I need you to start on a tracked robot that keeps birds off an airfield. It patrols the grass beside the runway by itself, plays distress calls at the birds it finds, and carries an insect lamp to remove what they feed on. The buyer is an integrator who sets each robot up for one airport. He loads that site's map and fits its radio, so he must reach the computer and radio without lifting off the equipment on deck. Count on 40 a year.

It has to pass a 900 mm gate and stay within 1.25 m long, 1.35 m high and 160 kg. It should do at least 3.5 km/h, climb 20 degree ditch banks, straddle 35 mm clods and keep its mean pressure on wet grass under 12 kPa. It runs four hours on a 48 V battery, which must come out in the field with nothing but a cover removed. The airport's dock has two contacts, 64 mm apart and 280 mm above the ground, on a tongue 200 mm wide, and gives 20 A. Calls must reach 85 dB at 150 m, up to 150 degrees either side of ahead and from level to 50 degrees up. A quarter turn may take four seconds, and gusts of 20 m/s mustn't spoil the aim. The deck has to hold 30 kg of equipment. Everything works in rain, to IP54. Touching the lamp must be safe (IEC 60335-1), and someone beside the robot must be able to stop tracks, sound and lamp with one hand.

Aim for a build cost of 16,000 euros. We build special vehicles: cutting, folding, welding, machining, woodwork, painting and fitting in house, and regular suppliers for castings, mouldings, printed parts, forgings, springs, rubber, gears, electronics and composites.

# The design

**What the field asks of the tracks**

I size the drive for the full 160 kg. On a 20 degree bank, gravity takes 1,570 N × sin 20° = 537 N. Grass, at a rolling resistance of 0.15, takes another 221 N. That is 379 N a track. At the belt's cords the sprocket's radius is 105 mm, so each side needs 40 N m.

Each belt is 150 mm wide and lies on the ground over 505 mm. At 160 kg the mean pressure is 1,570 N / (2 × 150 × 505 mm²) = 10.4 kPa. With 616 mm between belt centres, the width over the outermost screws is 798 mm.

**Sound and light side by side**

A ring of fixed horns would need no moving parts. Five of them, with 150 W drivers, would draw 750 W and weigh 13.5 kg in drivers alone. I take one hailer and aim it.

The lamp stands 464 mm high and the hailer sweeps up to 1,174 mm. One above the other they would reach 1,638 mm, so they stand one behind the other on a stepped deck 1,080 mm long. The lamp is at the back, the hailer in the middle, and the camera at the front.

**Steel below, aluminium above**

The hull takes the belt forces. It is welded S235, with 3 mm sides and 1.5 to 2 mm panels. Pedestal and deck carry only equipment and sit high, so they are welded 5052 sheet, mostly 2 mm, with 6061 bars and tubes.

Cast or moulded bodies would need tooling: a 20,000 euro mould adds 500 euros to each robot of the first year. Laser-cut and folded sheet needs none, and asks for flat faces and straight bends.

**Getting two motors into 418 mm**

Each servo motor, with brake and encoder, is 175 mm long. Two across the hull leave 34 mm a side for a reducer, too little for 30:1. So the motors lie lengthwise and drive right-angle reducers with hollow outputs.

A 500 W motor gives 1.6 N m at 3,000 rpm. Through 30:1 at 90% that is 43 N m at 100 rpm, against the 40 needed, and 1.1 m/s at the belt.

A 25 mm shaft of 42CrMo4 runs in two 6205 bearings in a turned aluminium housing, so the reducer doesn't carry the belt. Ribs and a stiffener frame the reducer's flange on the hull side. The sprocket is cast nylon, turned and pocketed.

**Belts that give way, but not to the motor**

A stone caught in the belt must push the idler back, while drive pull must not. The recoil spring is preloaded to 1,500 N. The belt's two runs pull the idler back with 1.38 times the belt tension, so it yields at 1,090 N. Peak drive pull is 110 N m / 0.105 m = 1,050 N. In reverse that pull passes round the idler, so the spring holds only while the slack run carries less than 40 N, and its own load can vary by more than that. The servo drivers must cap the peak in reverse; how far is to be tested.

Two wheels a side ride on sprung trailing arms with 16 mm of lift. A notched star wheel tensions the belt with the side plate on. Rollers are turned nylon on sealed bearings, and metal tolerance rings keep those seats tight when the nylon is hot or wet. Wheel axles are turned 7075. The track frames are 5 mm S355 plate, laser-cut.

**Aiming the hailer**

A 20 m/s gust on the 370 mm mouth pushes with about 43 N (drag factor 1.3). At a 0.1 m lever that is 4.3 N m. The pan motor gives 1.8 N m through 6:1, about 10 N m, at 30 degrees a second.

Tilt also lifts an 8 kg hailer whose centre of mass I put 50 mm off the axis. That makes 8.2 N m, against 13 from 3.5 N m through 4:1. Both motors have self-locking worms, which hold the aim without current. A crossed roller bearing carries the pan axis, and the cables pass through the turntable's 30 mm bore. Ball bearings in 12 mm uprights carry the tilt axis.

A straight horn of 330 mm with its driver would be almost 400 mm deep. Folded, the hailer is about 220 mm deep. Its flare is one vacuum-formed ASA skin, which needs a single raised tool and walls that open toward the mouth. Throat, cover and rear shell have inner passages and bosses, so they are printed in PA12. The pan base is milled, and the gears are hobbed.

**A lamp that is safe to touch**

The live cage stands inside an earthed one. The openings between the outer wires are 11.2 mm, less than a 12 mm test finger. Gaps of about 20 mm stay open below and above the cages, so safety there rests on the 3 kV supply, which is limited to 2 mA and 45 µC. Insects fall through a spun aluminium funnel into a printed tray, which twists off under the deck. The cap is vacuum-formed with 3 degrees of draft.

**Keeping rain out**

The pedestal closes the hull as a lid. Twelve M8 screws pull it onto a 5 mm packer, which squeezes an 8 mm foam seal to 5 mm all round. The switches sit in a closed well under a hatch and drain through the belly. Roof, chin, step and corner covers have foam gaskets, with washers setting the squeeze.

**Supply and leads**

The 48 V, 30 Ah pack lies low between the tracks and slides out through the chin. Belt, motors, reducers, battery, lidar, camera, receiver and computer are bought. The two control boards are our own.

Power, CAN and the stop circuit climb one front leg of the pedestal, network and antenna leads the other. A metre of slack on the deck floor takes the twist of the pan axis. Two copper studs in the nose meet the dock, behind a blocking diode, so they are dead when nothing is plugged in.

**Assembly and service**

Weldments are coated first. The switchgear goes in first, then the gearmotors go down through the hull's top, and electronics shelf and battery follow. Track units bolt on from the sides and the belts go on over a let-back idler. The pedestal follows, then the deck, fitted out on the bench, and the hailer last.

For the computer and radio, twelve screws free the pedestal's roof, which slides out backward under the deck.

**Check against the brief**

- Size: met, 1,120 × 798 × 1,203 mm over hood, screws and the ring bolt on the lamp's cap.
- Mass: to be weighed. The budget is 120 kg, and a piece-by-piece estimate comes nearer 138, or 148 with the larger pack that four hours need.
- Speed: met, 3.96 km/h at rated motor speed.
- 20 degree banks: not shown. Straight up takes 40 of 43 N m at 160 kg, but grass drag and efficiency are assumed, so the torque is to be measured on a bank, and the grip on wet grass with it. Turning on the bank draws on the 110 N m peak; that and tipping are to be tested.
- Clods: met. The lowest points between the belts are the tips of the track frames, 41 mm up beside the front wheels. The belly's drain valve is 65 mm up, and 45 mm with the arms at full bump.
- Ground pressure: met, 7.8 kPa at 120 kg and 10.4 at 160.
- Four hours: missed at full speed without stops, to be tested on a patrol with stops. The pack allows 1,440 Wh / 4 h = 360 W. At 138 kg the grass takes 203 N × 1.1 m/s = 223 W, about 320 W from the battery at 70% efficiency, and the electronics take at least 60, with about 40 more for back lights, contactor and lifted brakes. The pack must grow to 50 Ah: 2,400 Wh / 4 h = 600 W leaves about 155 for lamp, calls and ageing, after the drag of its extra 10 kg. Whether that fits the present case is to be worked out. The model below still has the 30 Ah pack, and it can't be released before the larger one is in.
- Battery: met, through one cover with twelve screws. Four more hold the pack itself.
- Dock: met, studs at 280 mm height and 64 mm apart. The 200 mm tongue fits between the towing ears, 418 mm apart, and the 20 A run through 2.5 mm² leads, a 30 A diode and a 25 A fuse.
- Sound: to be tested. The driver is rated 136 dB at 1 m in its horn, and spreading alone leaves 92 dB at 150 m. Near 150 degrees from ahead the lamp stands in front of part of the mouth, so the level there needs its own measurement. At 1 m, 136 dB harms hearing within a second, so the computer blocks the calls while lidar or cameras find anyone within 20 m. At that distance 110 dB are left, and a passer-by can hear 90 s of calls a day before they come to 85 dB over eight hours. The pedestal's legs hide four strips from the lidar. Whether the cameras cover these, and find a person that far off, is to be worked out, and the robot can't be released before.
- Aim: met, 170 degrees each way and -10 to 60 degrees. A quarter turn takes 3 s plus the start.
- Gusts: torque met, 4.3 of 10 and 8.2 of 13 N m. How far the play in gears and worms lets the aim move is to be tested.
- Deck load: to be tested. 300 N on the middle of one cross tube gives only 36 MPa, but the pan unit stands on the sheet between two tubes, and the raised rear has no tubes.
- IP54 and lamp safety: to be tested.
- Stop: met from both sides. A button on each edge of the raised deck, 165 mm in from the robot's side, cuts tracks, hailer and lamp and sets the brakes; the two are in series. The left one alone would be about 630 mm in from the right side, beyond the gap between hailer and lamp.
- Access to computer and radio: met, but hands work in a gap of about 100 mm.
- Cost: not costed. The parts list must be priced against the 16,000 euros before release. Folded sheet, turned wheels, printed shells and bought drives serve it.

Two trade-offs remain, and one overload is still open. The servo drivers and contactor are reached only by lifting pedestal and deck together, a workshop job. At full recoil the sprocket pulls with about 3 kN, or 4 kN with the drive at its peak. The outer 6205 then sees 7.9 to 10.5 kN, above its static rating of 7.8. Inspection after hard knocks doesn't cure that: a stronger bearing, such as a 6305 with 11.6 kN, and a housing to suit must be drawn in before release. The star wheel takes up only 1.3% of belt length.

design.py (build123d, millimetres) builds the pieces and their assembly, and ends with product, the parts list, where each made piece names the folder of its shop programs. Its other words: bodies: what moves as one, the first standing still; joins: how the copies of a body hold; joints: a tree, each at 0 in the pose drawn; stops: copies that meet at the end of a range; couples: gears, screws, belts and cables; rolls: how it runs on the floor; springs: their two ends; cables: drawn only; order: each copy with the way it comes from, and how far; show: about six seconds of the product at work; along: threaded on before the wire is fixed; carries: the load of its use; yearly: how many are made in a year; spec: the ratings, loads, sizes and flows of such a product; drives: what moves each axis; tools: tool points with their payload. Part 1 of 6:

FILE: design.py
"""Airfield bird-repelling robot: two rubber tracks, a pan-and-tilt hailer and an insect lamp. +x is ahead, +y is its left."""

import math

from build123d import *


# Gaskets are closed-cell EPDM foam, drawn free; a packer, washer or rim beside each holds the gap at two thirds of it
FOAM, FOAM_GAP, THIN_FOAM, THIN_GAP, WASHER_HOLE = 3, 2, 1.5, 1, 10.5

# Hull, welded steel
HULL_W, HULL_T, PANEL_T, BELLY_T = 424, 3, 2, 1.5
HULL_BACK, HULL_NOSE, BELLY, HULL_TOP = -444, 425, 76, 341
SLOPE_HEAD_X, SLOPE_FOOT_Z = -299, 244
CHIN_X, CHIN_Z = 330, 240  # the nose rises between the tracks
CHIN = Plane(((CHIN_X + HULL_NOSE) / 2, 0, (BELLY + CHIN_Z) / 2), (0, 1, 0), (CHIN_Z - BELLY, 0, CHIN_X - HULL_NOSE))  # x across, y up the chin
CHIN_COVER = ((368, 182), (330, 146), [(x, y) for x in range(-176, 177, 88) for y in (-83.5, 83.5)] + [(-176, 0), (176, 0)])  # cover, opening, screws: the battery's way out
HULL_IN = HULL_W / 2 - HULL_T
TOW_EYE, TOW_EYE_D, TOW_EYE_WALL = (445, 245), 20, 12  # an ear of each side plate takes a shackle
TOP_WINDOWS = {(140, 44): [(226, y) for y in (-165, 165)], (84, 44): [(x, y) for x in (-148, -33, 80) for y in (-165, 165)]}  # by size
LID_BACK, LID_FRONT = -298.5, 412
BAY_BACK, BAY_FRONT, BAY_W = -245, 305, 270  # opening under the pedestal
LID_SCREWS = [(x, y) for x in (-205, -90, 25, 135) for y in (-151, 151)]  # in the computer bay
BONNET_SCREWS = [(318, y) for y in (-180, -85, 85, 180)]
RISERS, RISER_D = [(136, -190), (136, 190)], 25  # cable ways from the front legs into the deck
LID_SEAL, LID_SEAL_W, LID_FOAM, LID_GAP = (-272, 352, 208, 20), 10, 8, 5  # back, front, half width, corner; squeezed by 3, and twelve screws draw the weldments true
PACKER_W, PACKER_LUG = 8, 20
BOSS_D, BOSS_NECK, BOSS_HEAD, BOSS_L = 22, 16, 13, 28
BACK_PANEL_TOP, BACK_PANEL_T, BACK_FRAME_T = 200, 4, 4
BACK_FRAME_X = HULL_BACK + BACK_PANEL_T + THIN_GAP
BACK_OPENING = (376, 88, 144)  # width, height, middle
BACK_SCREWS = [(y, 88) for y in (-156, -52, 52, 156)] + [(y, z) for y in (-200, 200) for z in (94, 132, 170)]
BEZEL_W, BEZEL_H, BEZEL_T, BEZEL_Z = 262, 59, 7, 155
BEZEL_SCREWS = [(y, z) for y in (-124, 0, 124) for z in (-23, 23)]
LIGHT_W, LIGHT_H, LIGHT_Y, BACK_CAMERA_D = 53, 26, 84, 14
LEDGE_Z, LEDGE_W, LEDGE_L, LEDGE_T, LEDGE_LIP = 223, 410, 35, 2, 16
SKID_X, SKID_W, SKID_T = -427, 20, 3
SKID_SCREWS = [(SKID_X, y) for y in range(-200, 201, 80)]
RANGER_SCREWS = [(-17, -16), (-17, 16)]
HATCH_FROM, HATCH_TO, HATCH_W, HATCH_T, LATCH_AT = 34, 163, 260, 3, 146  # down the slope from its head
HATCH_SWING, SEAT_W, SEAT_RIM, HATCH_SEAL_W, LATCH_STUD, TONGUE_T = 153, 290, 6, 3, 7, 3
SEAT_TOP = -HATCH_T - FOAM_GAP
SEAT_UNDER = SEAT_TOP - HULL_T
HATCH_HINGE_Y, PANEL_HINGE_Y = 113, 153
HINGE_L, HINGE_T, HINGE_KNUCKLE, HINGE_HOLE = 30, 1.5, 5, 9.5
WELL_W, WELL_DEPTH, WELL_T = 272, 41, 1.5  # the switch tray is a closed well under the hatch
WELL_FROM, WELL_TO = HATCH_FROM - SEAT_RIM, HATCH_TO + SEAT_RIM
WELL_FLOOR = SEAT_UNDER - WELL_DEPTH + WELL_T
SWITCHGEAR = {"Fuse holder": [(-62, 91)], "Charge fuse": [(-93, 54)], "Isolator": [(0, 91)], "Charging socket": [(62, 91)], "Brake release knob": [(31, 54), (-31, 54)]}
WELL_DRAIN, BELLY_DRAIN, DRAIN_D, DRAIN_L = (31, 161), (-382, 31), 8, 12  # a hose leads the well's rain out through the belly
BILGE, BILGE_D = (-385, -30), 12  # a one-way valve lets condensation out of the hull
PANEL_HOLE = 22.3  # IEC 60947-5-1 hole for 22 mm controls
CONTACT_Z, CONTACT_Y, CONTACT_SLOT, BLOCK_W, BLOCK_H, BLOCK_T = 280, 32, 28, 140, 54, 10  # charging contacts in the nose
CONTACT_STEM, CONTACT_STEM_L, CONTACT_THREAD = 12, 15, (1, 7)  # its end stands 3 proud of its nut; pitch and length of its thread
CONTACT_GROOVE, CONTACT_GROOVE_AT = (9.6, 2), 3.5  # for an O-ring 9 x 1.5
CONTACT_LEAD_IN = (13.6, 60)  # mouth and included angle of the cone that eases the O-ring in
BLOCK_SCREWS = [(y, z) for y in (-60, 60) for z in (-17, 17)]
SLOPE_ANGLE = math.degrees(math.atan2(HULL_TOP - SLOPE_FOOT_Z, SLOPE_HEAD_X - HULL_BACK))
SLOPE = Plane((SLOPE_HEAD_X, 0, HULL_TOP), (0, 1, 0), Vector(0, 0, 1).rotate(Axis.Y, -SLOPE_ANGLE))  # x across, y down the slope

# Battery and electronics
BATTERY, BATTERY_FRONT, BATTERY_Z = (360, 270, 120), 302, 98  # a rack case: it slides in through the chin
BATTERY_EARS, BATTERY_EAR_T, BATTERY_TONGUE, TONGUE_Z, BATTERY_SOCKET = (320, 100), 3, (14, 100, 4), 8, (20, 50, 28, 92)  # the socket's depth, width, height and level
BATTERY_SCREWS = [(y, z) for y in (-149, 149) for z in (20, 100)]
BULKHEAD_X, BULKHEAD_FLANGE, BULKHEAD_PORTS = BATTERY_FRONT - BATTERY_EAR_T, 27, [(-182, 190), (182, 190)]
BATTERY_RAIL_Y, BATTERY_STOP_X, BATTERY_STOP_TOP = 100, BATTERY_FRONT - BATTERY[0] - 1, 118
BEARER_X, BEARER_Z, BEARER_T, MOUNT_X, MOUNT_Y, MOUNT_H, MOUNT_STUD, MOUNT_NUT = -215, 232, 2, 285, 112, 15, 10, 6
SHELF_BACK, SHELF_FRONT, SHELF_W, SHELF_T = -240, 296, 260, 2.5
SHELF_Z = BEARER_Z + MOUNT_H + SHELF_T
# bought boxes: length, width, height, places; each has two ears for M4
SHELF_UNITS = {
    "Servo driver": (120, 72, 36, [(-140, 58), (-140, -58)]),
    "Contactor": (72, 50, 40, [(-5, 70)]),
    "Fuse block": (96, 90, 32, [(10, -65)]),
    "Hailer converter": (90, 74, 32, [(110, 62)]),
    "Logic converter": (72, 74, 32, [(219, 62)]),
    "Minus bar": (192, 20, 16, [(20, 114)]),
    "Charge diode": (40, 40, 22, [(258, -55)]),
}
PEDESTAL_UNITS = {
    "Computer": (150, 120, 56, [(-110, 60)]),
    "Satellite receiver": (100, 70, 30, [(65, 75)]),
    "Router": (110, 80, 28, [(-110, -80)]),
    "Lid junction": (96, 40, 14, [(65, 17)]),
}
DECK_UNITS = {"Hailer junction": (72, 44, 14, [(-130, 120)]), "Patch bar": (144, 44, 8, [(-75, -110)])}
UNITS = SHELF_UNITS | PEDESTAL_UNITS | DECK_UNITS
EAR = 7
BOARD_L, BOARD_W, BOARD_T, STANDOFF_L = 110, 80, 1.6, 10
BOARD_HOLES = [(x, y) for x in (-50, 50) for y in (-35, 35)]
BOARD_PLUGS = [(x, y) for y in (-31, 31) for x in (-34, -17, 0, 17, 34)] + [(-44, -8), (-44, 8)]
VEHICLE_BOARD, DECK_BOARD = (160, -60), (-90, -20)
DOOR_SCREWS = [(x, y) for x in (-70, 70) for y in (-55, 55)]  # the deck board comes out downward on its door
LID_PORT = (70, -50)  # where the leads rise from the hull into the computer bay
LID_OPENING = [(-25, -118), (270, -118), (324, -50), (324, 50), (270, 118), (150, 118), (150, -8), (-25, -8)]  # over the fuse block and the vehicle board

# Track unit, in x and z
GAUGE, BELT_W, CARCASS, TREAD, CORD = 616, 150, 14, 8, 10
LINKS, TREAD_GROOVE, TREAD_JOG = 36, 8, 5  # belt and sprocket both have a pitch of 60 at the cords
LUG_H, LUG_FOOT, LUG_TIP, LUG_W, LUG_Y = 16, 30, 12, 16, 13  # two rows of lugs inside the belt drive and guide it
SPROCKET, SPROCKET_R, SPROCKET_TEETH, SPROCKET_W, SPROCKET_T, SPROCKET_RECESS = (-361, 152), 95, 11, 38, 10, 68  # at bump it runs between the halves of the rear roller
POCKET_FLOOR, POCKET_W, POCKET_FLANK, POCKET_CORNER, POCKET_DEPTH, SHOULDER_D = 76, 20, 16.5, 6, 15, 10
SHOULDER_HOLE = 10.2  # in the sprocket
ROLLER_R, APPROACH_R, IDLER_R, ROLLER_W, ROLLER_GAP, ROLLER_BORE = 46, 36, 66, 92, 48, 30
WHEEL_PLAY = 1.6  # between its circlips, so that wet nylon can swell without loading the bearings
IDLER_HOLE, IDLER_PCD = 25, 90
ROAD_Z = ROLLER_R + CARCASS + TREAD
FRONT_WHEEL, APPROACH, IDLER = (270, ROAD_Z), (351, 124), (373, 257)
TOP_ROLLERS = [(-275, 265), (86, 283)]
PIVOTS = [(-87, 192), (165, 192)]
ARM_REACH = (-148, ROAD_Z - PIVOTS[0][1])
ARM_WHEELS = [(x + ARM_REACH[0], ROAD_Z) for x, z in PIVOTS]
STANDOFFS = [(-244, 217), (355, 181)]
FRAME_BOLTS = [(-205, 190), (-190, 272), (-5, 192), (-5, 280), (250, 176), (232, 292)]
FRAME_Y, FRAME_T, SIDE_PLATE_T = HULL_W / 2 + BOSS_HEAD, 5, 2
AXLE_D, AXLE_L, AXLE_FIT, NYLON_PRESS, METAL_PRESS = 20, 156, 0.02, 0.08, 0.02
RING_WAVE = 1  # a tolerance ring round each wheel bearing springs 0.4 on the diameter, and keeps it tight in hot, wet nylon
ARM_T, ARM_INSIDE, ARM_R, ARM_TUBE_D, BUMP = 3, 124, 18, 22, 6
PIVOT_D, BUSH_D = 16, 18
BRIDGE = (-80, -74)
ARM_TAIL, ARM_STOP = (54, 10), (16, 20, 10)  # the tail of an arm meets a block on the frame at full droop
BEAM_W, BEAM_H, BEAM_WALL, BEAM_L, BEAM_HOLE, PLUG_T = 30, 20, 2, 153, 12.5, 12  # box tube of beams and bridges
SEAT_T, SEAT_NOSE, SPRING_L = 4, 31.2, 72
ROAD_SPRING = dict(wire=4.5, outer=32, active_coils=6, free_length=86, fitted_length=SPRING_L)
RECOIL_SPRING = dict(wire=6.7, outer=40, active_coils=5.75, free_length=82, fitted_length=66)  # 1500 N, captive on its rod: it gives way only above 1090 N in the belt
RECOIL_PILOT_L, RECOIL_NOSE_D = 5, 19
ANCHOR_X, FORK_L, FORK_INSIDE, FORK_H, FORK_T, RECOIL = 147, 80, 100, 44, 6, 8
LET_IN, TAKE_UP = 4, 20  # the idler is set so far back or forward, for 0.25% less belt or 1.3% more
STAR_D, STAR_T, STAR_HUB, STAR_HUB_L, STAR_NECK, STAR_LAND = 50, 6, 20, 10, 16, 3.5
NOTCHES, NOTCH_W, NOTCH_R, PLUNGER_L = 12, 5, 21.5, 12
IDLER_BUSH_D, IDLER_BUSH_L, IDLER_BUSH_FLANGE = 26, 14, (32, 3)
IDLER_SPAN = ROLLER_W + 2 * IDLER_BUSH_L
LET_BACK, ROD_L, ROD_END, SEAT_THREAD = 40, 200, 312, 30  # the idler runs back so far on its rod for a change of belt
BEAM_Z = PIVOTS[0][1] + BRIDGE[1] + 2 * SEAT_T + SPRING_L + BEAM_H
BELT_WHEELS = [(*SPROCKET, SPROCKET_R), (*ARM_WHEELS[0], ROLLER_R), (*FRONT_WHEEL, ROLLER_R), (*APPROACH, APPROACH_R), (*IDLER, IDLER_R), (*TOP_ROLLERS[1], ROLLER_R), (*TOP_ROLLERS[0], ROLLER_R)]
BEARINGS = {"6004": (20, 42, 12, 27), "6205": (25, 52, 15, 33.6), "6002": (15, 32, 9, 20.4)}  # all sealed both sides (2RS): bore, outside, width, inner ring
CIRCLIPS = {15: (14.3, 1, 2.2, 3.6), 16: (15.2, 1, 2.2, 3.7), 20: (19, 1.2, 2.6, 4), 25: (23.9, 1.2, 3, 4.4)}  # DIN 471: groove, thickness, back, lug

# Track drive; lengths run outward from the hull's side
HOUSING_D, HOUSING_L, HOUSING_FLANGE, HOUSING_PILOT, HOUSING_PCD = 70, 62, 124, 66, 100
HOUSING_FLANGE_T, O_RING_R, O_RING_GROOVE = 10, 58, (3, 1.6)  # face groove for an O-ring 114 x 2, outside the screws
BEARING_A, BEARING_B, SEAL_AT = 2, 35, 54
SHAFT_D, SHAFT_FROM, SHAFT_TO, SEAL_LAND = 25, -72, 101, 30
HUB_AT, HUB_L, HUB_D, HUB_FLANGE, HUB_FLANGE_T, HUB_PCD = 66, 36, 40, 78, 12, 60
KEYS_AT, KEY_L, KEY_W, KEY_H, KEY_DEPTH, HUB_KEYWAY = (-46, 84), 28, 8, 7, 4, 3.3  # DIN 6885 A
REDUCER_W, REDUCER_L, MOTOR_AXIS, MOTOR_FACE = 90, 135, -90, 85
MOTOR_W, MOTOR_PILOT, MOTOR_PCD, MOTOR_SHAFT, DRIVE_RATIO = 80, 70, 90, 19, 30
RELEASE_R, RELEASE_STOP = 70, -146  # where the pull cable meets the hand release of a brake
RIB_AT, RIB_H, STIFFENER_H = REDUCER_W / 2 + 2, 30, 40  # ribs frame the reducer's flange, and take the sprocket's 300 N m at full recoil with under 80 MPa
STIFFENER_X = SPROCKET[0] + RIB_AT

# Pedestal, welded aluminium
SKIN_T, PLATE_T, ROOF_T = 2, 3, 1.5
LID_Z, PEDESTAL_FOOT = HULL_TOP + LID_GAP, HULL_TOP + 2  # the walls hang down past the base, as a skirt over the seal
PEDESTAL_Z = LID_Z + SKIN_T
ROOF_Z, DECK_Z, RAIL_W, RAIL_T = 453, 559, 40, 10
LEG_TOP, RAIL_HOLLOWS = DECK_Z - RAIL_T, range(-85, 60, 36)  # the holes save weight
LEG_BACK_TOP, WINDOW_BACK, WINDOW_FRONT, LEG_FRONT, LEG_Y = -204, -122, 96, 176, 170
BONNET_HEAD, BONNET_FOOT = 392, 347  # the bonnet is welded to the base, and runs on past it and the seal
BONNET_SLEEVE_D, BONNET_SLEEVE_BORE, BONNET_SLEEVE_L = 16, 8.5, 20
DECK_BOLTS = [(x, y) for x in (-180, -142, 110, 162) for y in (-190, 190)]
ROOF_OPENING, ROOF_SEAL_W, ROOF_TAB = (-215, 148, 161), 7, 13  # back, front, half width
ROOF_TABS = [(x, y) for x in (-132, -28, 77) for y in (-162, 162)]
ROOF_SCREWS = ROOF_TABS + [(x, y) for x in (-230, 163) for y in (-125, 0, 125)]
STAND_BACK, STAND_FRONT, STAND_W, STAND_TOP, STAND_BEND = 284, 410, 120, 460, 4
LIDAR_X, LIDAR_D, LIDAR_H, LIDAR_SCREW = 347, 103, 76, 46
BONNET_PORT, LEG_PORT, LEG_PORT_D = 312, 53, 30

# Deck, welded aluminium
DECK_BACK, DECK_FRONT, DECK_W, DECK_CORNER = -546, 534, 526, 100
HIGH_Z, LOW_Z, STEP_TOP_X, STEP_FOOT_X = 739, 630, -140, -91
DECK_RAIL_W, DECK_RAIL_T, FLOOR_T = 12, 8, 2.5
SIDE_RAIL_HOLES, END_RAIL_HOLES = (-400, -135, 135, 400), (-110, 110)
DECK_MID = (DECK_BACK + DECK_FRONT) / 2
CROSS_TUBES_X = (8, 202, 340)  # each side of the pan unit, and behind the camera
POSTS, POST_D, POST_WALL, POST_TOP, POST_HEAD_D, POST_HEAD_H, POST_FOOT_H, POST_PCD = [(-436, 205), (406, -203)], 55, 1.5, 1157, 96, 44, 4, 34
POST_Z, POST_PORT_Z = DECK_Z + FLOOR_T, 596  # a post passes through the deck and stands on its floor
POST_FLANGE_D, POST_FLANGE_SCREWS = 88, [(x, y) for x in (-26, 26) for y in (-26, 26)]
AERIAL_THREAD = (15.875, 25.4 / 11)  # 5/8-11 UNC survey antenna mount
ROD_ANTENNAS, WHIP, STOP_BUTTONS, SIGNAL_LIGHT = [(-495, 173), (-495, -173)], (-526, 0), [(-186, 234), (-260, -234)], (-173, -232)  # a stop button within reach from each side
DOME, DOME_D, DOME_H, DOME_BASE_H, DOME_PCD, DOME_ENTRY, DOME_HEADING = (429, 0), 124, 186, 58, 90, 6, 120
DOME_SCREWS = [(-12, 76), (12, 76), (0, 100)]  # recesses in each arm of the fork
HOOD_W, HOOD_L, HOOD_TOP, HOOD_FOOT = 90, 40, 734, 574
HOOD_SCREWS = [(y, z) for y in (-39, 39) for z in (HOOD_TOP - 5, HOOD_FOOT + 5)]
FAN_Z, FAN_W, FAN_T, FAN_PITCH = 670, 60, 25, 50
FAN_SCREWS = [(y * FAN_PITCH / 2, z * FAN_PITCH / 2) for y in (-1, 1) for z in (-1, 1)]
INLET_X, INLET_SLOTS, INLET_PITCH, INLET_L = 460, 6, 12, 120
FILTER_OPENING, FILTER_DOOR, FILTER_SCREWS = (92, 146), (108, 180), [(0, -82), (0, 82)]  # also the way to the leads of camera and front post
STEP_FACE = Plane(((STEP_FOOT_X + STEP_TOP_X) / 2, 0, (LOW_Z + HIGH_Z) / 2), (0, 1, 0), (HIGH_Z - LOW_Z, 0, STEP_FOOT_X - STEP_TOP_X))
STEP_COVER = ((372, 104), (340, 70), [(x, y) for x in (-160, 0, 160) for y in (-44, 44)])  # cover, opening, screws: the way to the deck's plugs
CORNER_FACE = Plane((DECK_BACK + DECK_CORNER, -DECK_W / 2, 646), (1, -1, 0), (-1, -1, 0))
CORNER_COVER, CORNER_AT, CORNER_SEAT = ((54, 120), (40, 86), [(0, -51), (0, 51)]), -37, (68, 136)
REFLECTOR = (116, 52, 4)

# Insect lamp; heights from the deck's top
LAMP_X, LAMP_BASE_R, LAMP_BASE_T, TIE_R, TIE_D = -326, 160, 5, 150, 8
FUNNEL_R, FUNNEL_T, FUNNEL_RIM, FUNNEL_BEND = 136, 1, 6, 2  # its mouth is wider than the grid
COAMING_H, COAMING_W, LAMP_HUB_T = 4, 4, 4  # the funnel's rim lies on a welded upstand, under the lamp's base
FUNNEL_TOP = COAMING_H + FUNNEL_T
CAP_FLOOR_Z, CAP_FLOOR_T = 304, 2
FOOT_SPACER, HEAD_SPACER, SPACER_D, TIE_WASHER_T = 15, 16, 10, 1  # the tie screws clamp through metal
TIE_FOOT, TIE_HEAD = FOOT_SPACER + TIE_WASHER_T, CAP_FLOOR_Z - HEAD_SPACER
SKIRT_R, SKIRT_FOOT, SKIRT_H, CAP_R, CAP_TOP, CAP_WALL = 161, 302, 34, 138, 421, 2.5
CAP_DRAFT = 3  # the cap comes off a raised tool
GRID_WIRES, GRID_WIRE_D, GRID_FOOT, GRID_HEAD, GRID_RING_W, GRID_RING_T, GRID_TURN = 60, 1.5, 27, 284, 4, 2, 10  # 8.6 from pole to pole; the outer cage's 11.2 keeps a finger out
CAGES = {"Live ring": (113, 99, 0), "Grid ring": (121, 130, 180 / GRID_WIRES)}  # live inside, earthed outside: radius of the wires, of the lugs, angle of the first wire
TUBE_D, TUBE_FOOT, TUBE_HEAD, HOLDER_L = 28, 47, 232, 50
E14, E14_L = (14, 2.822), 18  # IEC 60061 lamp cap
CAP_ROD_D, CAP_ROD_Z = 16, TUBE_HEAD + HOLDER_L
PLUG_D, PLUG_HOLE, PLUG_SCREWS = 96, 60, [(0, -39), (0, 39)]  # the tube lifts out through the cap's floor
COLLAR_D, COLLAR_H, COLLAR_PCD, CABLE_TIES = 140, 22, 130, (80, 212)
DECK_LEAD, LAMP_LEAD, TUBE_LEAD, LIVE_LEAD, EARTH_LEAD = (-186, -14), (-30, -147), (-25, 0), (78, 79), (123, 0)
BALLAST_X, BALLAST_SCREW = 78, 56
PHOTOCELL_Z, PHOTOCELL_D = 369, 6
RAIN_SENSOR, CAP_SEAL_GAP = (-70, 50), 1  # rubber washers seal the holes in the cap
TRAY_D, TRAY_H, TRAY_FLANGE, TRAY_SCREW, TRAY_DETENT = 150, 54, 4, 90, 1  # insect tray under the funnel
OVERFLOW_D, OVERFLOW_H = 16, 25

# Pan unit; heights from the deck's top
PAN_X, PAN_POSE, TILT_POSE, TILT_Z = 105, 4, 45, 335
PAN_BASE, PAN_BASE_R, PAN_PLATE_T, PAN_POCKET_Z = (172, 140, 47), 18, 5, 36
PAN_BOLTS = [(x, y) for x in (-75, 75) for y in (-42, 42)]
PAN_DOWELS, DOWEL_D, DOWEL_L, DOWEL_DEPTH = [(-76, 0), (76, -14)], 4, 12, 9  # they fix the centres of the pan gears, and fit one way only
DOWEL_SLOT = (6, 4.2)  # the rear dowel only clocks the plate
SLEW_D, SLEW_OD, SLEW_B, SLEW_PITCH, SLEW_PCI, SLEW_PCO, SLEW_Z = 55, 120, 15, 85, 65, 105, 45  # crossed roller bearing
PAN_BASE_BORE, PINION_ROOM, PAN_BOLT_DEPTH, SINK_D, SINK_DEPTH = 92, 28, 16, 10, 6
PAN_HOLLOWS, PAN_HOLLOW_D = [(-56, -54), (56, -54), (-56, 54), (-72, -19), (-72, 19), (73, 4), (73, 25)], 18  # they save weight
SEAL_SEAT, SKIRT_PRESS = 123, 0.1  # the V-ring is stretched over the skirt
TURNTABLE_D, TURNTABLE_Z, TURNTABLE_T, PAN_BORE = 170, 70, 8, 30
MODULE, PINION_TEETH, PAN_TEETH, TILT_TEETH, GEAR_FACE, BACKLASH = 1, 18, 108, 72, 10, 0.1
PINION_AT, PINION_HUB, PINION_FACE, PAN_MESH = 6, 7, 11, 45
PAN_PINION = Vector(MODULE * (PAN_TEETH + PINION_TEETH) / 2, 0).rotate(Axis.Z, PAN_MESH)
PAN_GEAR_Z = PINION_AT + PINION_HUB + 1
READER_SCREWS, READER_PORT, ENCODER_LEAD = [(-14, -40), (14, -40)], (0, -40), (-10, -2)
WORM_BOX, WORM_END, WORM_MOTOR_D, WORM_MOTOR_L, WORM_SHAFT, WORM_PILOT = (58, 40, 33), 18, 31.5, 52, 8, 13
WORM_HOLES = [(x, y) for x in (-35, 13) for y in (-15, 15)]

# Yoke and hailer; x along the tilt axis, y up the mouth, z the way it sounds
YOKE_HALF, YOKE_T, YOKE_FOOT_T, YOKE_FOOT_W, YOKE_W = 204, 12, 8, 120, 65
YOKE_SCREWS = [(x, way * y) for x, y in ((30, 42), (66, 38)) for way in (-1, 1)]  # inside and outside the V-ring's track
TILT_HOUSING_D, TILT_HOUSING_L, TILT_PCD = 52, 6, 42
TILT_SHOULDER, TILT_HUB, TILT_COLLAR_T, TRUNNION_PILOT, PILOT_FIT = 27, 5, 8, 12, 0.03
TILT_BEARING_X = YOKE_HALF - BEARINGS["6002"][2]
TRUNNION_END = 11.2  # beyond its shoulder: bearing, circlip and land
CHEEK_X, CHEEK_T, CHEEK_FEET, TRUNNION_PCD = 163, 5, [(-95, 52), (95, 52)], 29
TILT_PINION_Z = -MODULE * (TILT_TEETH + PINION_TEETH) / 2
GEAR_COVER_SCREWS, MOTOR_COVER_SCREWS = [(-48, 12), (48, 12)], [(-27, -45), (60, -72)]
MOUTH, MOUTH_Z, MOUTH_CORNER = 370, 93, 28
RIM_T, RIM_SCREWS = 5, [(x, y) for x in (-167, 167) for y in (-167, 167)]
HORN_T, HORN_WALL, HORN_BEND = 3, 3.5, 4  # one formed skin, its rim too; the wall is measured level
PAD_T, BOND_LINE, DRIVER_PLATE_D, FLOOR_HOLE, DRIVER_SPACER_D = 4, 0.15, 150, 60, 12
FLARE = [(-25, 118, 72), (20, 138, 78), (60, 160, 83), (MOUTH_Z, 181, 88)]  # depth, half width, corner radius
REAR_SHELL = [(-25, 112, 112, 62), (-117, 84, 78, 32)]  # depth, half width, half height, corner radius
SHELL_SCREWS = [(x, y) for x in (-84, 84) for y in (-84, 84)]
SHELL_OPENING, SHELL_SEAL_W, HORN_DRAINS = (104, 92, 8), 5, [(-30, -114.3), (30, -114.3)]
BACK_PLATE_SCREWS = [(x, y) for x in (-60, 60) for y in (-52, 52)]
AMPLIFIER, AMPLIFIER_SOCKETS, AMPLIFIER_SCREWS = (98, 84, 20), 14, [(-38, -30), (38, 30)]
DRIVER_D, DRIVER_L, DRIVER_PCD, BULLET_R, BULLET_TIP, BULLET_PCD = 112, 66, 80, 66, 100, 60
DRIVER_Z, THROAT_FOOT = FLARE[0][0] - PLATE_T, FLARE[0][0] + HORN_T + FOAM_GAP + PLATE_T  # the faces of the two plates that clamp the flare's floor
# The sound runs forward in the throat, back between it and the cover, and forward in the flare: 330 mm, which loads the driver from 600 Hz up
THROAT_R, THROAT_MIDDLE, THROAT_LIP, THROAT_OUTSIDE, THROAT_SPIGOT, THROAT_PCD = 12.7, (15, 23), (23, 74), (29, 33), 32, 44
BULLET_RIM, BULLET_WAIST, DEFLECTOR_Z, BULLET_SCREW_Z = 12, 45, 76, 86
HORN_GLAND = (40, -108, -58)
SHELL_WALL, SHELL_VENT, VENT_THREAD = 3.5, (-30, -75), (12, 10, 1)  # the vent faces down at every tilt: its x and depth; its thread, length and pitch
GLAND_WALL, SHELL_PORT, SHELL_WALL_X, COVER_PORT = 3.5, (40, -60), 101.5, 84

PITCH = {3: 0.5, 4: 0.7, 5: 0.8, 6: 1, 8: 1.25, 10: 1.5, 12: 1.75}
TAP_DRILL = {3: 2.5, 4: 3.3, 5: 4.2, 6: 5, 8: 6.8, 10: 8.5, 12: 10.2}
CLEAR = {3: 3.4, 4: 4.5, 5: 5.5, 6: 6.6, 8: 9, 10: 11, 12: 13.5}
CLINCH = {3: (4.2, 6.3, 1.5), 4: (5.4, 7.9, 2), 5: (6.4, 8.7, 2)}  # self-clinching nuts: hole, body, height
COUNTERSINK_D = 9.2  # for ISO 10642 M4
GROMMETS = {12: (8, 16, 2), 20: (15, 24, 2), 30: (24, 37, 2.2)}  # by hole in 2 mm sheet: bore, flange, its thickness
LEAD_HOLE = 6  # takes the rubber seal of a 3 mm lead
UP, DOWN = (Align.CENTER, Align.CENTER, Align.MIN), (Align.CENTER, Align.CENTER, Align.MAX)
LEFT, RIGHT = 1, -1


def ring(pcd, count, start=0):
    """Points evenly round a pitch circle."""
    return [(pcd / 2 * math.cos(a), pcd / 2 * math.sin(a)) for a in (math.radians(start + 360 * k / count) for k in range(count))]


def shifted(points, x, y):
    return [(x + u, y + v) for u, v in points]


def side_plane(y=0):
    """Sketches in x and z; its normal is -y."""
    return Plane.XZ.offset(-y)


def end_plane(x=0):
    """Sketches in y and z; its normal is +x."""
    return Plane.YZ.offset(x)


def level(z=0):
    return Plane.XY.offset(z)


def outline(*corners, radius=0):
    """A flat face through corners (u, v), or (u, v, radius) where a corner has a radius of its own."""
    points, path = [Vector(*c[:2]) for c in corners], []
    for k, corner in enumerate(corners):
        p, r = points[k], corner[2] if len(corner) > 2 else radius
        a, b = (points[k - 1] - p).normalized(), (points[(k + 1) % len(points)] - p).normalized()
        half = math.radians(a.get_angle(b)) / 2
        path.append((p + a * (r / math.tan(half)), p + (a + b).normalized() * (r / math.sin(half) - r), p + b * (r / math.tan(half))) if r else (p,))
    edges = []
    for this, following in zip(path, path[1:] + path[:1]):
        if len(this) == 3:
            edges.append(Edge.make_three_point_arc(*this))
        if (following[0] - this[-1]).length > 1e-6:
            edges.append(Edge.make_line(this[-1], following[0]))
    face = Face(Wire(edges))
    return face if face.normal_at().Z > 0 else -face


def folded(path, t, radius=None):
    """Section of a bent strip: one face follows the path, the metal lies to its left; the inside radius is one thickness unless given."""
    points, inside, outside = [Vector(*p) for p in path], radius or t, (radius or t) + t
    normals = [Vector(0, 0, 1).cross((b - a).normalized()) for a, b in zip(points, points[1:])]
    near, far = [tuple(path[0])], [tuple(points[0] + normals[0] * t)[:2]]
    for p, m, n in zip(points[1:], normals, normals[1:]):
        left = m.cross(n).Z > 0
        near.append((p.X, p.Y, outside if left else inside))
        far.append((*tuple(p + (m + n) * (t / (1 + m.dot(n))))[:2], inside if left else outside))
    return outline(*near, tuple(path[-1]), tuple(points[-1] + normals[-1] * t)[:2], *far[::-1])


def wrap_angles(circles):
    """Where a band that runs anticlockwise round circles (u, v, r) meets each and leaves it."""
    leaves = [math.atan2(b[1] - a[1], b[0] - a[0]) - math.acos((a[2] - b[2]) / math.dist(a[:2], b[:2])) for a, b in zip(circles, circles[1:] + circles[:1])]
    return [(leaves[k - 1], leaves[k - 1] + (leaves[k] - leaves[k - 1]) % math.tau) for k in range(len(circles))]


def wrap(circles, grow=0):
    """The face inside a taut band round those circles."""
    arcs = [[Vector(u + (r + grow) * math.cos(a), v + (r + grow) * math.sin(a)) for a in (a0, (a0 + a1) / 2, a1)] for (u, v, r), (a0, a1) in zip(circles, wrap_angles(circles))]
    return Face(Wire([e for this, following in zip(arcs, arcs[1:] + arcs[:1]) for e in (Edge.make_three_point_arc(*this), Edge.make_line(this[2], following[0]))]))


def section(*corners):
    """Half section (radius, z) of a round piece, to revolve about Z."""
    return Plane.XZ * outline(*corners)


def holes(plane, points, d, depth=None, sink=None, bore=None):
    """Holes into the piece from that plane: plain, countersunk to a diameter, or counterbored (diameter, depth)."""
    with Locations(plane), Locations(*points):
        if sink:
            CounterSinkHole(d / 2, sink / 2, depth, 90)
        elif bore:
            CounterBoreHole(d / 2, bore[0] / 2, bore[1], depth)
        elif depth:
            Cylinder(d / 2, depth, align=DOWN, mode=Mode.SUBTRACT)
        else:
            Hole(d / 2)


def blind_threads(plane, points, d, depth):
    """Tapped blind holes; the core hole runs three pitches deeper and ends in the drill's point."""
    core, floor = TAP_DRILL[d] / 2, -depth - 3 * PITCH[d]
    hole = Solid.revolve(section((0, 0), (d / 2, 0), (d / 2, -depth), (core, -depth), (core, floor), (0, floor - 0.6 * core)), 360, Axis.Z)
    with Locations(plane), Locations(*points):
        add(hole, mode=Mode.SUBTRACT)


def gear_face(teeth):
    """Involute spur gear, 20 degrees, with a tooth on +x."""
    pitch = MODULE * teeth / 2
    base, root, tip = pitch * math.cos(math.radians(20)), pitch - 1.25 * MODULE, pitch + MODULE
    involute = lambda r: math.tan(math.acos(base / r)) - math.acos(base / r)
    half = lambda r: (math.pi * MODULE / 2 - BACKLASH) / 2 / pitch + involute(pitch) - involute(max(r, base))
    polar = lambda r, a: Vector(r * math.cos(a), r * math.sin(a))
    start, edges = max(base, root), []
    for k in range(teeth):
        a, step = math.tau * k / teeth, math.tau / teeth
        for way in (-1, 1):
            edges.append(Edge.make_three_point_arc(*[polar(r, a + way * half(r)) for r in (start, (start + tip) / 2, tip)]))
            if start > root:
                edges.append(Edge.make_line(polar(root, a + way * half(root)), polar(start, a + way * half(start))))
        edges.append(Edge.make_three_point_arc(*[polar(tip, a + way * half(tip)) for way in (-1, 0, 1)]))
        edges.append(Edge.make_three_point_arc(polar(root, a + half(root)), polar(root, a + step / 2), polar(root, a + step - half(root))))
    return Face(Wire(edges))


def ear_holes(units):
    return [(x + way * (length / 2 + EAR), y) for length, _, _, spots in units.values() for x, y in spots for way in (-1, 1)]


def hinge_holes(y, v):
    return [(way * y + u, v) for way in (-1, 1) for u in (-HINGE_HOLE, HINGE_HOLE)]


# ---------------------------------------------------------------- hull


def make_hull_side():
    with BuildPart() as side:
        with BuildSketch(side_plane()):
            add(outline((HULL_BACK, BELLY), (CHIN_X, BELLY, 2 * BELLY_T), (HULL_NOSE, CHIN_Z, 2 * BELLY_T), (HULL_NOSE, HULL_TOP), (SLOPE_HEAD_X, HULL_TOP), (HULL_BACK, SLOPE_FOOT_Z, 2 * PANEL_T)))
            SlotCenterPoint((HULL_NOSE, TOW_EYE[1]), TOW_EYE, TOW_EYE_D + 2 * TOW_EYE_WALL)
        extrude(amount=HULL_T / 2, both=True)
        holes(side_plane(), [TOW_EYE], TOW_EYE_D)
        holes(side_plane(), [SPROCKET], HOUSING_PILOT + 0.3)
        holes(side_plane(), shifted(ring(HOUSING_PCD, 4, 45), *SPROCKET), CLEAR[8])
        holes(side_plane(), FRAME_BOLTS, BOSS_NECK + 0.3)
    return side.part


def make_hull_floor():
    with BuildPart() as floor:
        with BuildSketch(side_plane()):
            add(folded([(BACK_FRAME_X, BELLY), (CHIN_X, BELLY), (HULL_NOSE, CHIN_Z), (HULL_NOSE, HULL_TOP - PANEL_T)], BELLY_T))
        extrude(amount=HULL_IN, both=True)
        with BuildSketch(end_plane(HULL_NOSE)):
            with Locations((0, CONTACT_Z)):
                SlotCenterToCenter(2 * CONTACT_Y, CONTACT_SLOT)  # clears the live screws of the charging contacts
        extrude(amount=-BELLY_T, mode=Mode.SUBTRACT)
        holes(end_plane(HULL_NOSE), shifted(BLOCK_SCREWS, 0, CONTACT_Z), CLINCH[4][0], BELLY_T)
        with BuildSketch(CHIN):
            RectangleRounded(*CHIN_COVER[1], 5)
        extrude(amount=-BELLY_T, mode=Mode.SUBTRACT)
        holes(CHIN, CHIN_COVER[2], CLINCH[5][0], BELLY_T)
        holes(level(), SKID_SCREWS, CLINCH[5][0])
        holes(level(), [BELLY_DRAIN], DRAIN_D + 0.2)
        holes(level(), [BILGE], BILGE_D)
    return floor.part


def make_skid_strip():
    """Takes the knocks on the belly's rear edge."""
    with BuildPart() as strip:
        with BuildSketch():
            with Locations((SKID_X, 0)):
                RectangleRounded(SKID_W, 2 * HULL_IN, 3)
        extrude(amount=-SKID_T)
        holes(level(), SKID_SCREWS, CLEAR[5])
    return strip.part


def make_hull_top():
    back = SLOPE.from_local_coords((0, 0, -PANEL_T)).X
    with BuildPart() as top:
        with BuildSketch():
            add(outline((back, -HULL_IN), (HULL_NOSE, -HULL_IN), (HULL_NOSE, HULL_IN), (back, HULL_IN)))
            with Locations(((BAY_BACK + BAY_FRONT) / 2, 0)):
                RectangleRounded(BAY_FRONT - BAY_BACK, BAY_W, 10, mode=Mode.SUBTRACT)
            for size, spots in TOP_WINDOWS.items():
                with Locations(*spots):
                    RectangleRounded(*size, 10, mode=Mode.SUBTRACT)
        extrude(amount=PANEL_T)
        holes(level(), LID_SCREWS + BONNET_SCREWS, 10.5)  # pilots of DIN 929 M8 weld nuts
    return top.part


def make_hull_slope():
    with BuildPart() as slope:
        with BuildSketch(side_plane()):
            add(folded([(SLOPE_HEAD_X, HULL_TOP), (HULL_BACK, SLOPE_FOOT_Z), (HULL_BACK, BACK_PANEL_TOP + 1)], PANEL_T))
        extrude(amount=HULL_IN, both=True)
        with BuildSketch(SLOPE):
            with Locations((0, (HATCH_FROM + HATCH_TO) / 2)):
                RectangleRounded(HATCH_W + 2, HATCH_TO - HATCH_FROM + 2, 4)
        extrude(amount=-PANEL_T, mode=Mode.SUBTRACT)
        holes(SLOPE, hinge_holes(HATCH_HINGE_Y, HATCH_FROM - HINGE_HOLE), CLEAR[3], PANEL_T)
        holes(end_plane(HULL_BACK + PANEL_T), hinge_holes(PANEL_HINGE_Y, BACK_PANEL_TOP + HINGE_HOLE), CLEAR[3], PANEL_T)
        holes(end_plane(HULL_BACK + PANEL_T), [(0, LEDGE_Z + 8)], LEAD_HOLE, PANEL_T)  # lead of the ranging sensor
    return slope.part


def hatch_opening(grow=0):
    """The clear opening in the hatch's seat."""
    half, head, foot = HATCH_W / 2 - 5 + grow, HATCH_FROM + 5 - grow, HATCH_TO - 7 + grow
    return outline((-half, head), (half, head), (half, foot), (-half, foot), radius=2 + grow)


def make_hatch_spacer():
    """Sinks the seat below the slope, and holds the threads of the hinges."""
    with BuildPart() as spacer:
        with BuildSketch():
            add(outline(*[(x * SEAT_W / 2, y) for x, y in ((-1, HATCH_FROM - 16), (1, HATCH_FROM - 16), (1, HATCH_TO + SEAT_RIM), (-1, HATCH_TO + SEAT_RIM))], radius=3))
            with Locations((0, (HATCH_FROM + HATCH_TO) / 2)):
                RectangleRounded(HATCH_W + 2, HATCH_TO - HATCH_FROM + 2, 4, mode=Mode.SUBTRACT)
        extrude(amount=SEAT_TOP + PANEL_T)
        holes(level(), hinge_holes(HATCH_HINGE_Y, HATCH_FROM - HINGE_HOLE), 3)
    return spacer.part


def make_hatch_seat():
    """Lies under the rim of the hatch."""
    with BuildPart() as seat:
        with BuildSketch():
            with Locations((0, (WELL_FROM + WELL_TO) / 2)):
                RectangleRounded(SEAT_W, WELL_TO - WELL_FROM, 3)
            add(hatch_opening(), mode=Mode.SUBTRACT)
        extrude(amount=-HULL_T)
    return seat.part


def make_hatch_gasket():
    """Narrow, so that a coin turns the latch against it."""
    with BuildPart() as gasket:
        with BuildSketch():
            add(hatch_opening(HATCH_SEAL_W))
            add(hatch_opening(), mode=Mode.SUBTRACT)
        extrude(amount=FOAM)
    return gasket.part


def make_switch_tray():
    """Carries both fuses, isolator, charging socket and brake releases under the hatch."""
    half = WELL_W / 2
    with BuildPart() as tray:
        with BuildSketch(side_plane(WELL_TO - WELL_T)):
            add(folded([(-half, 0), (-half, -WELL_DEPTH), (half, -WELL_DEPTH), (half, 0)], WELL_T))
        extrude(amount=WELL_TO - WELL_FROM - 2 * WELL_T)
        holes(level(), [p for spots in SWITCHGEAR.values() for p in spots], PANEL_HOLE)
        holes(level(), [WELL_DRAIN], DRAIN_D + 0.2)
    return tray.part


def make_tray_end():
    """Closes the switch tray, so that an open hatch lets no rain into the hull."""
    half = WELL_W / 2
    with BuildPart() as end:
        with BuildSketch(side_plane()):
            add(outline((-half, 0), (-half, -WELL_DEPTH, 2 * WELL_T), (half, -WELL_DEPTH, 2 * WELL_T), (half, 0)))
        extrude(amount=WELL_T)
    return end.part


def make_drain_stub():
    """Takes an end of the drain hose."""
    return sleeve(DRAIN_D - 2, DRAIN_D, 0, DRAIN_L)


def make_hatch():
    with BuildPart() as hatch:
        with BuildSketch():
            with Locations((0, (HATCH_FROM + HATCH_TO) / 2)):
                RectangleRounded(HATCH_W, HATCH_TO - HATCH_FROM, 3)
        extrude(amount=-HATCH_T)
        holes(level(), hinge_holes(HATCH_HINGE_Y, HATCH_FROM + HINGE_HOLE), 3)
        holes(level(), [(0, LATCH_AT)], 12.2)
    return hatch.part


def back_rim(foot, top, inset=0):
    """The rim round the opening behind the back panel."""
    with BuildSketch() as rim:
        add(outline((inset - HULL_IN, foot), (HULL_IN - inset, foot), (HULL_IN - inset, top), (inset - HULL_IN, top)))
        with Locations((0, BACK_OPENING[2])):
            RectangleRounded(*BACK_OPENING[:2], 8, mode=Mode.SUBTRACT)
    return rim.sketch


def make_back_frame():
    with BuildPart() as frame:
        extrude(end_plane() * back_rim(BELLY + BELLY_T, BACK_PANEL_TOP + 6), amount=BACK_FRAME_T)
        holes(end_plane(), BACK_SCREWS, 5)
    return frame.part


def make_back_lip():
    """Closes the gap between slope and back frame, and holds the threads of the hinges."""
    with BuildPart() as lip:
        with BuildSketch(end_plane()):
            with Locations((0, BACK_PANEL_TOP + 1)):
                Rectangle(2 * HULL_IN, 14, align=(Align.CENTER, Align.MIN))
        extrude(amount=BACK_FRAME_X - HULL_BACK - PANEL_T)
        holes(end_plane(), hinge_holes(PANEL_HINGE_Y, BACK_PANEL_TOP + HINGE_HOLE), 3)
    return lip.part


def make_back_gasket():
    with BuildPart() as gasket:
        extrude(end_plane() * back_rim(BELLY + 1, BACK_PANEL_TOP, 0.5), amount=-THIN_FOAM)
        holes(end_plane(), BACK_SCREWS, WASHER_HOLE)
    return gasket.part


def make_back_panel():
    with BuildPart() as panel:
        with BuildSketch(end_plane()):
            with Locations((0, (BELLY + BACK_PANEL_TOP) / 2)):
                RectangleRounded(2 * HULL_IN - 1, BACK_PANEL_TOP - BELLY, 2)
            with Locations((-LIGHT_Y, BEZEL_Z), (LIGHT_Y, BEZEL_Z)):
                RectangleRounded(LIGHT_W - 2, LIGHT_H - 2, 3, mode=Mode.SUBTRACT)
        extrude(amount=BACK_PANEL_T)
        holes(end_plane(), BACK_SCREWS, CLEAR[5])
        holes(end_plane(), shifted(BEZEL_SCREWS, 0, BEZEL_Z), 4)
        holes(end_plane(), [(0, BEZEL_Z)], BACK_CAMERA_D + 1)
        holes(end_plane(), hinge_holes(PANEL_HINGE_Y, BACK_PANEL_TOP - HINGE_HOLE), 3)
    return panel.part


def make_light_bezel():
    scoop_r = 370
    with BuildPart() as bezel:
        with BuildSketch():
            RectangleRounded(BEZEL_W, BEZEL_H, 4)
        extrude(amount=BEZEL_T)
        chamfer(bezel.faces().sort_by(Axis.Z)[-1].edges(), 1)
        with Locations((-LIGHT_Y, 0), (LIGHT_Y, 0)):
            Box(LIGHT_W + 0.6, LIGHT_H + 0.6, BEZEL_T, align=UP, mode=Mode.SUBTRACT)
            Box(LIGHT_W + 6.6, LIGHT_H + 6.6, THIN_GAP + 2, align=UP, mode=Mode.SUBTRACT)  # holds the light's flange
        Box(2 * LIGHT_Y + LIGHT_W + 15, LIGHT_H + 12, THIN_GAP, align=UP, mode=Mode.SUBTRACT)  # room for the gasket
        with Locations((0, 0, BEZEL_T - 4 + scoop_r)):
            Cylinder(scoop_r, LIGHT_H + 2, rotation=(90, 0, 0), mode=Mode.SUBTRACT)  # the camera's field of view
        holes(level(), [(0, 0)], BACK_CAMERA_D + 0.4)
        holes(level(), BEZEL_SCREWS, CLEAR[4])
    return bezel.part


def make_bezel_gasket():
    """Seals both lights and the camera to the back panel."""
    with BuildPart() as gasket:
        with BuildSketch():
            RectangleRounded(2 * LIGHT_Y + LIGHT_W + 13, LIGHT_H + 10, 2)
            with Locations((-LIGHT_Y, 0), (LIGHT_Y, 0)):
                RectangleRounded(LIGHT_W - 2, LIGHT_H - 2, 3, mode=Mode.SUBTRACT)
        extrude(amount=THIN_FOAM)
        holes(level(), [(0, 0)], BACK_CAMERA_D + 1)
    return gasket.part


def make_ledge():
    half = LEDGE_W / 2
    with BuildPart() as ledge:
        with BuildSketch(end_plane()):
            add(folded([(half, -LEDGE_LIP), (half, 0), (-half, 0), (-half, -LEDGE_LIP)], LEDGE_T))
        extrude(amount=-LEDGE_L)
        holes(level(), RANGER_SCREWS, CLEAR[3])
    return ledge.part


def make_hull_boss():
    """A sealed M10 socket, welded into the hull."""
    r, neck = BOSS_D / 2, BOSS_NECK / 2
    with BuildPart() as boss:
        revolve(section((0, -BOSS_L), (neck - 0.5, -BOSS_L), (neck, 0.5 - BOSS_L), (neck, -BOSS_HEAD), (r, -BOSS_HEAD), (r, -0.5), (r - 0.5, 0), (0, 0)), Axis.Z)
        blind_threads(level(), [(0, 0)], 10, 17)
    return boss.part


def make_bearer():
    """Angle across the hull under the electronics shelf."""
    with BuildPart() as bearer:
        with BuildSketch(side_plane()):
            add(outline((0, 0), (25, 0), (25, BEARER_T), (BEARER_T, BEARER_T), (BEARER_T, 25), (0, 25)))
        extrude(amount=HULL_IN, both=True)
        holes(level(BEARER_T), [(14, -MOUNT_Y), (14, MOUNT_Y)], CLEAR[6])
    return bearer.part


def make_drive_rib():
    """Lies along the hull's side, above or below a reducer, from the back frame to the stiffener."""
    with BuildPart() as rib:
        Box(STIFFENER_X - BACK_FRAME_X - BACK_FRAME_T, RIB_H, HULL_T)
    return rib.part


def make_drive_stiffener():
    """Stands on the hull's side ahead of a reducer, from the floor to the slope."""
    slope = math.radians(SLOPE_ANGLE)
    top = HULL_TOP - (SLOPE_HEAD_X - STIFFENER_X) * math.tan(slope) - PANEL_T / math.cos(slope)
    with BuildPart() as stiffener:
        with BuildSketch(end_plane()):
            add(outline((0, BELLY + BELLY_T), (0, top), (-STIFFENER_H / 2, top), (-STIFFENER_H, BEARER_Z), (-STIFFENER_H, BELLY + BELLY_T)))
        extrude(amount=HULL_T / 2, both=True)
    return stiffener.part

def make_bulkhead():
    """Frames the battery, takes the screws of its ears, and bears the front of the shelf; x = 0 is its face."""
    _, width, height = BATTERY
    with BuildPart() as bulkhead:
        with BuildSketch(side_plane()):
            add(folded([(0, BELLY + BELLY_T), (0, BEARER_Z), (-BULKHEAD_FLANGE, BEARER_Z)], PANEL_T))
        extrude(amount=HULL_IN, both=True)
        with BuildSketch(end_plane()):
            with Locations((0, BATTERY_Z + height / 2)):
                RectangleRounded(width + 3, height + 3, 2)
            with Locations(*[(y, z - 62) for y, z in BULKHEAD_PORTS]):
                RectangleRounded(34, 70, 10)
        extrude(amount=-PANEL_T, mode=Mode.SUBTRACT)
        holes(end_plane(), shifted(BATTERY_SCREWS, 0, BATTERY_Z), CLINCH[5][0], PANEL_T)
        holes(end_plane(), BULKHEAD_PORTS, 30, PANEL_T)
        holes(level(BEARER_Z), [(MOUNT_X - BULKHEAD_X, y) for y in (-MOUNT_Y, MOUNT_Y)], CLEAR[6], PANEL_T)
    return bulkhead.part


def make_battery_rail():
    """The battery slides on it, and it stiffens the belly."""
    front, floor = BULKHEAD_X - PANEL_T, BELLY + BELLY_T
    with BuildPart() as rail:
        with BuildSketch(side_plane()):
            add(outline((BATTERY_STOP_X, floor), (front, floor), (front, BATTERY_Z - 2), (front - 8, BATTERY_Z), (BATTERY_STOP_X, BATTERY_Z)))
        extrude(amount=PANEL_T / 2, both=True)
    return rail.part


def make_battery_stop():
    """Its slot takes the tongue on the battery's back."""
    half, floor = BATTERY_RAIL_Y + 4, BELLY + BELLY_T
    with BuildPart() as stop:
        with BuildSketch(end_plane()):
            add(outline((-half, floor), (half, floor), (half, BATTERY_Z), (half - 35, BATTERY_STOP_TOP, 5), (35 - half, BATTERY_STOP_TOP, 5), (-half, BATTERY_Z)))
            with Locations((0, BATTERY_Z + TONGUE_Z)):
                Rectangle(BATTERY_TONGUE[1] + 1, BATTERY_TONGUE[2] + 1, mode=Mode.SUBTRACT)
        extrude(amount=-PANEL_T)
    return stop.part


def make_chin_cover():
    return cover_plate(CHIN_COVER[0], None, CHIN_COVER[2], PLATE_T, CLEAR[5])


def make_chin_gasket():
    return cover_plate(*CHIN_COVER, THIN_FOAM, WASHER_HOLE)


def make_shelf():
    """Carries drivers, converters and the vehicle board, and cools them."""
    with BuildPart() as shelf:
        with BuildSketch():
            with Locations(((SHELF_BACK + SHELF_FRONT) / 2, 0)):
                RectangleRounded(SHELF_FRONT - SHELF_BACK, SHELF_W, 8)
        extrude(amount=-SHELF_T)
        holes(level(), [(x, y) for x in (BEARER_X, MOUNT_X) for y in (-MOUNT_Y, MOUNT_Y)], CLEAR[6])
        holes(level(), ear_holes(SHELF_UNITS), CLINCH[4][0])
        holes(level(), shifted(BOARD_HOLES, *VEHICLE_BOARD), 4.2)
    return shelf.part


def make_contact_block():
    """Insulates the charging contacts."""
    with BuildPart() as block:
        with BuildSketch():
            RectangleRounded(BLOCK_W, BLOCK_H, 8)
        extrude(amount=BLOCK_T)
        holes(level(), BLOCK_SCREWS, 5)
        with Locations(level(BLOCK_T)), Locations((-CONTACT_Y, 0), (CONTACT_Y, 0)):
            CounterSinkHole(CONTACT_STEM / 2, CONTACT_LEAD_IN[0] / 2, BLOCK_T, CONTACT_LEAD_IN[1])
    return block.part


def make_contact_gasket():
    with BuildPart() as gasket:
        with BuildSketch():
            RectangleRounded(BLOCK_W, BLOCK_H, 8)
            SlotCenterToCenter(2 * CONTACT_Y, CONTACT_SLOT, mode=Mode.SUBTRACT)
        extrude(amount=THIN_FOAM)
        holes(level(), BLOCK_SCREWS, WASHER_HOLE)
    return gasket.part


def make_charging_contact():
    """A nut holds it in the block; its stem stands proud of both, so the screw clamps the lead on copper alone."""
    stem, groove, half, middle, end = CONTACT_STEM / 2 - 0.025, CONTACT_GROOVE[0] / 2, CONTACT_GROOVE[1] / 2, -CONTACT_GROOVE_AT, -CONTACT_STEM_L
    with BuildPart() as contact:
        revolve(section(
            (0, end), (stem - 0.7, end), (stem, end + 0.7), (stem, middle - half), (groove, middle - half), (groove, middle + half), (stem, middle + half),
            (stem, 0), (13.5, 0), (14, 0.5), (14, 14), (12, 16), (0, 16)), Axis.Z)
        blind_threads(-level(end), [(0, 0)], 6, 18.5)
    return contact.part


def circuit_board():
    with BuildPart() as board:
        Box(BOARD_L, BOARD_W, BOARD_T, align=UP)
        holes(level(), BOARD_HOLES, 3.2)
    return board.part


def make_vehicle_board():
    """Stop circuit, charging interlock, contactor, brakes, lights and the CAN bus to the servo drivers."""
    return circuit_board()


def make_deck_board():
    """Pan and tilt bridges, their encoders, lamp, fan and signal light."""
    return circuit_board()


# ---------------------------------------------------------------- track drive


def make_drive_housing():
    seat, pilot, body, flange, width = (BEARINGS["6205"][1] - METAL_PRESS) / 2, HOUSING_PILOT / 2, HOUSING_D / 2, HOUSING_FLANGE / 2, BEARINGS["6205"][2]
    with BuildPart() as housing:
        revolve(section(
            (seat + 0.5, -6), (pilot - 0.5, -6), (pilot, -5.5), (pilot, 0), (flange - 0.5, 0), (flange, 0.5), (flange, HOUSING_FLANGE_T - 0.5), (flange - 0.5, HOUSING_FLANGE_T), (body, HOUSING_FLANGE_T),
            (body, HOUSING_L - 1), (body - 1, HOUSING_L), (seat + 0.5, HOUSING_L), (seat, HOUSING_L - 0.5), (seat, BEARING_B), (seat - 3, BEARING_B),
            (seat - 3, BEARING_A + width), (seat, BEARING_A + width), (seat, -5.5)), Axis.Z)
        with BuildSketch():
            Circle(O_RING_R + O_RING_GROOVE[0] / 2)
            Circle(O_RING_R - O_RING_GROOVE[0] / 2, mode=Mode.SUBTRACT)
        extrude(amount=O_RING_GROOVE[1], mode=Mode.SUBTRACT)
        holes(level(), ring(HOUSING_PCD, 4, 45), CLEAR[8])
    return housing.part


def make_drive_shaft():
    r, land, groove, collar = (SHAFT_D + METAL_PRESS / 2) / 2, SEAL_LAND / 2, CIRCLIPS[25][0] / 2, BEARING_B + BEARINGS["6205"][2]
    slip = (SHAFT_D - AXLE_FIT) / 2
    with BuildPart() as shaft:
        revolve(section(
            (0, SHAFT_FROM), (slip - 1, SHAFT_FROM), (slip, SHAFT_FROM + 1), (slip, BEARING_A - 1.3), (groove, BEARING_A - 1.3), (groove, BEARING_A), (r, BEARING_A),
            (r, collar), (land - 0.5, collar), (land, collar + 1), (land, HUB_AT - 1), (land - 0.5, HUB_AT), (slip, HUB_AT), (slip, SHAFT_TO - 1), (slip - 1, SHAFT_TO), (0, SHAFT_TO)), Axis.Z)
        with BuildSketch(end_plane(SHAFT_D / 2 - KEY_DEPTH)):
            with Locations(*[(0, z) for z in KEYS_AT]):
                SlotOverall(KEY_L, KEY_W, rotation=90)
        extrude(amount=KEY_DEPTH, mode=Mode.SUBTRACT)
        blind_threads(level(SHAFT_TO), [(0, 0)], 8, 16)
    return shaft.part


def make_bearing_spacer():
    """Stands between the inner rings, as long as the housing's shoulder between the outer ones."""
    bore, r, length = SHAFT_D / 2 + 0.1, SEAL_LAND / 2 + 0.5, BEARING_B - BEARING_A - BEARINGS["6205"][2]
    return turned_part((bore + 0.5, 0), (r, 0), (r, length), (bore + 0.5, length), (bore, length - 0.5), (bore, 0.5))


def keyed_bore():
    """DIN 6885 hub: 25 bore, keyway 8 wide and 3.3 deep."""
    with BuildSketch() as bore:
        Circle(SHAFT_D / 2)
        Rectangle(SHAFT_D / 2 + HUB_KEYWAY, KEY_W, align=(Align.MIN, Align.CENTER))
    return bore.sketch


def make_sprocket_hub():
    r, flange, bore, seat = HUB_D / 2 - 0.05, HUB_FLANGE / 2, SHAFT_D / 2, GAUGE / 2 - HULL_W / 2 - SPROCKET_T / 2 - HUB_AT
    with BuildPart() as hub:
        revolve(section(
            (bore + 0.5, 0), (r - 0.5, 0), (r, 0.5), (r, seat - HUB_FLANGE_T), (flange - 0.5, seat - HUB_FLANGE_T), (flange, seat - HUB_FLANGE_T + 0.5), (flange, seat - 0.5), (flange - 0.5, seat), (r, seat),
            (r, HUB_L - 1), (r - 1, HUB_L), (bore + 0.5, HUB_L), (bore, HUB_L - 0.5), (bore, 0.5)), Axis.Z)
        extrude(keyed_bore(), amount=HUB_L, mode=Mode.SUBTRACT)
        holes(level(), ring(HUB_PCD, 4, 45), 8)
    return hub.part


def sprocket_pocket(inset=0):
    """Corners of the pocket on +x, which runs out past the rim."""
    flank, reach = math.radians(POCKET_FLANK), SPROCKET_R + 8
    half = [(x, POCKET_W / 2 + (x - POCKET_FLOOR) * math.tan(flank) - inset / math.cos(flank)) for x in (POCKET_FLOOR + inset, reach)]
    return [(x, -y) for x, y in half[::-1]] + half


def make_sprocket():
    """A drum that carries the belt; the pockets in both faces take its lugs, and the ring between them guides it."""
    bore, web, face = HUB_D / 2 + 0.1, SPROCKET_T / 2, SPROCKET_W / 2
    half = [(bore, web - 0.5), (bore + 0.5, web), (SPROCKET_RECESS, web), (SPROCKET_RECESS, face), (SPROCKET_R - 1, face), (SPROCKET_R, face - 1)]
    a, b, c, d = sprocket_pocket()
    with BuildPart() as sprocket:
        revolve(section(*half, *[(r, -z) for r, z in half[::-1]]), Axis.Z)
        with BuildSketch(level(face - POCKET_DEPTH), level(-face)):
            with PolarLocations(0, SPROCKET_TEETH):
                add(outline(a, (*b, POCKET_CORNER), (*c, POCKET_CORNER), d))
        extrude(amount=POCKET_DEPTH, mode=Mode.SUBTRACT)
        holes(level(), ring(HUB_PCD, 4, 45), SHOULDER_HOLE)
    return sprocket.part
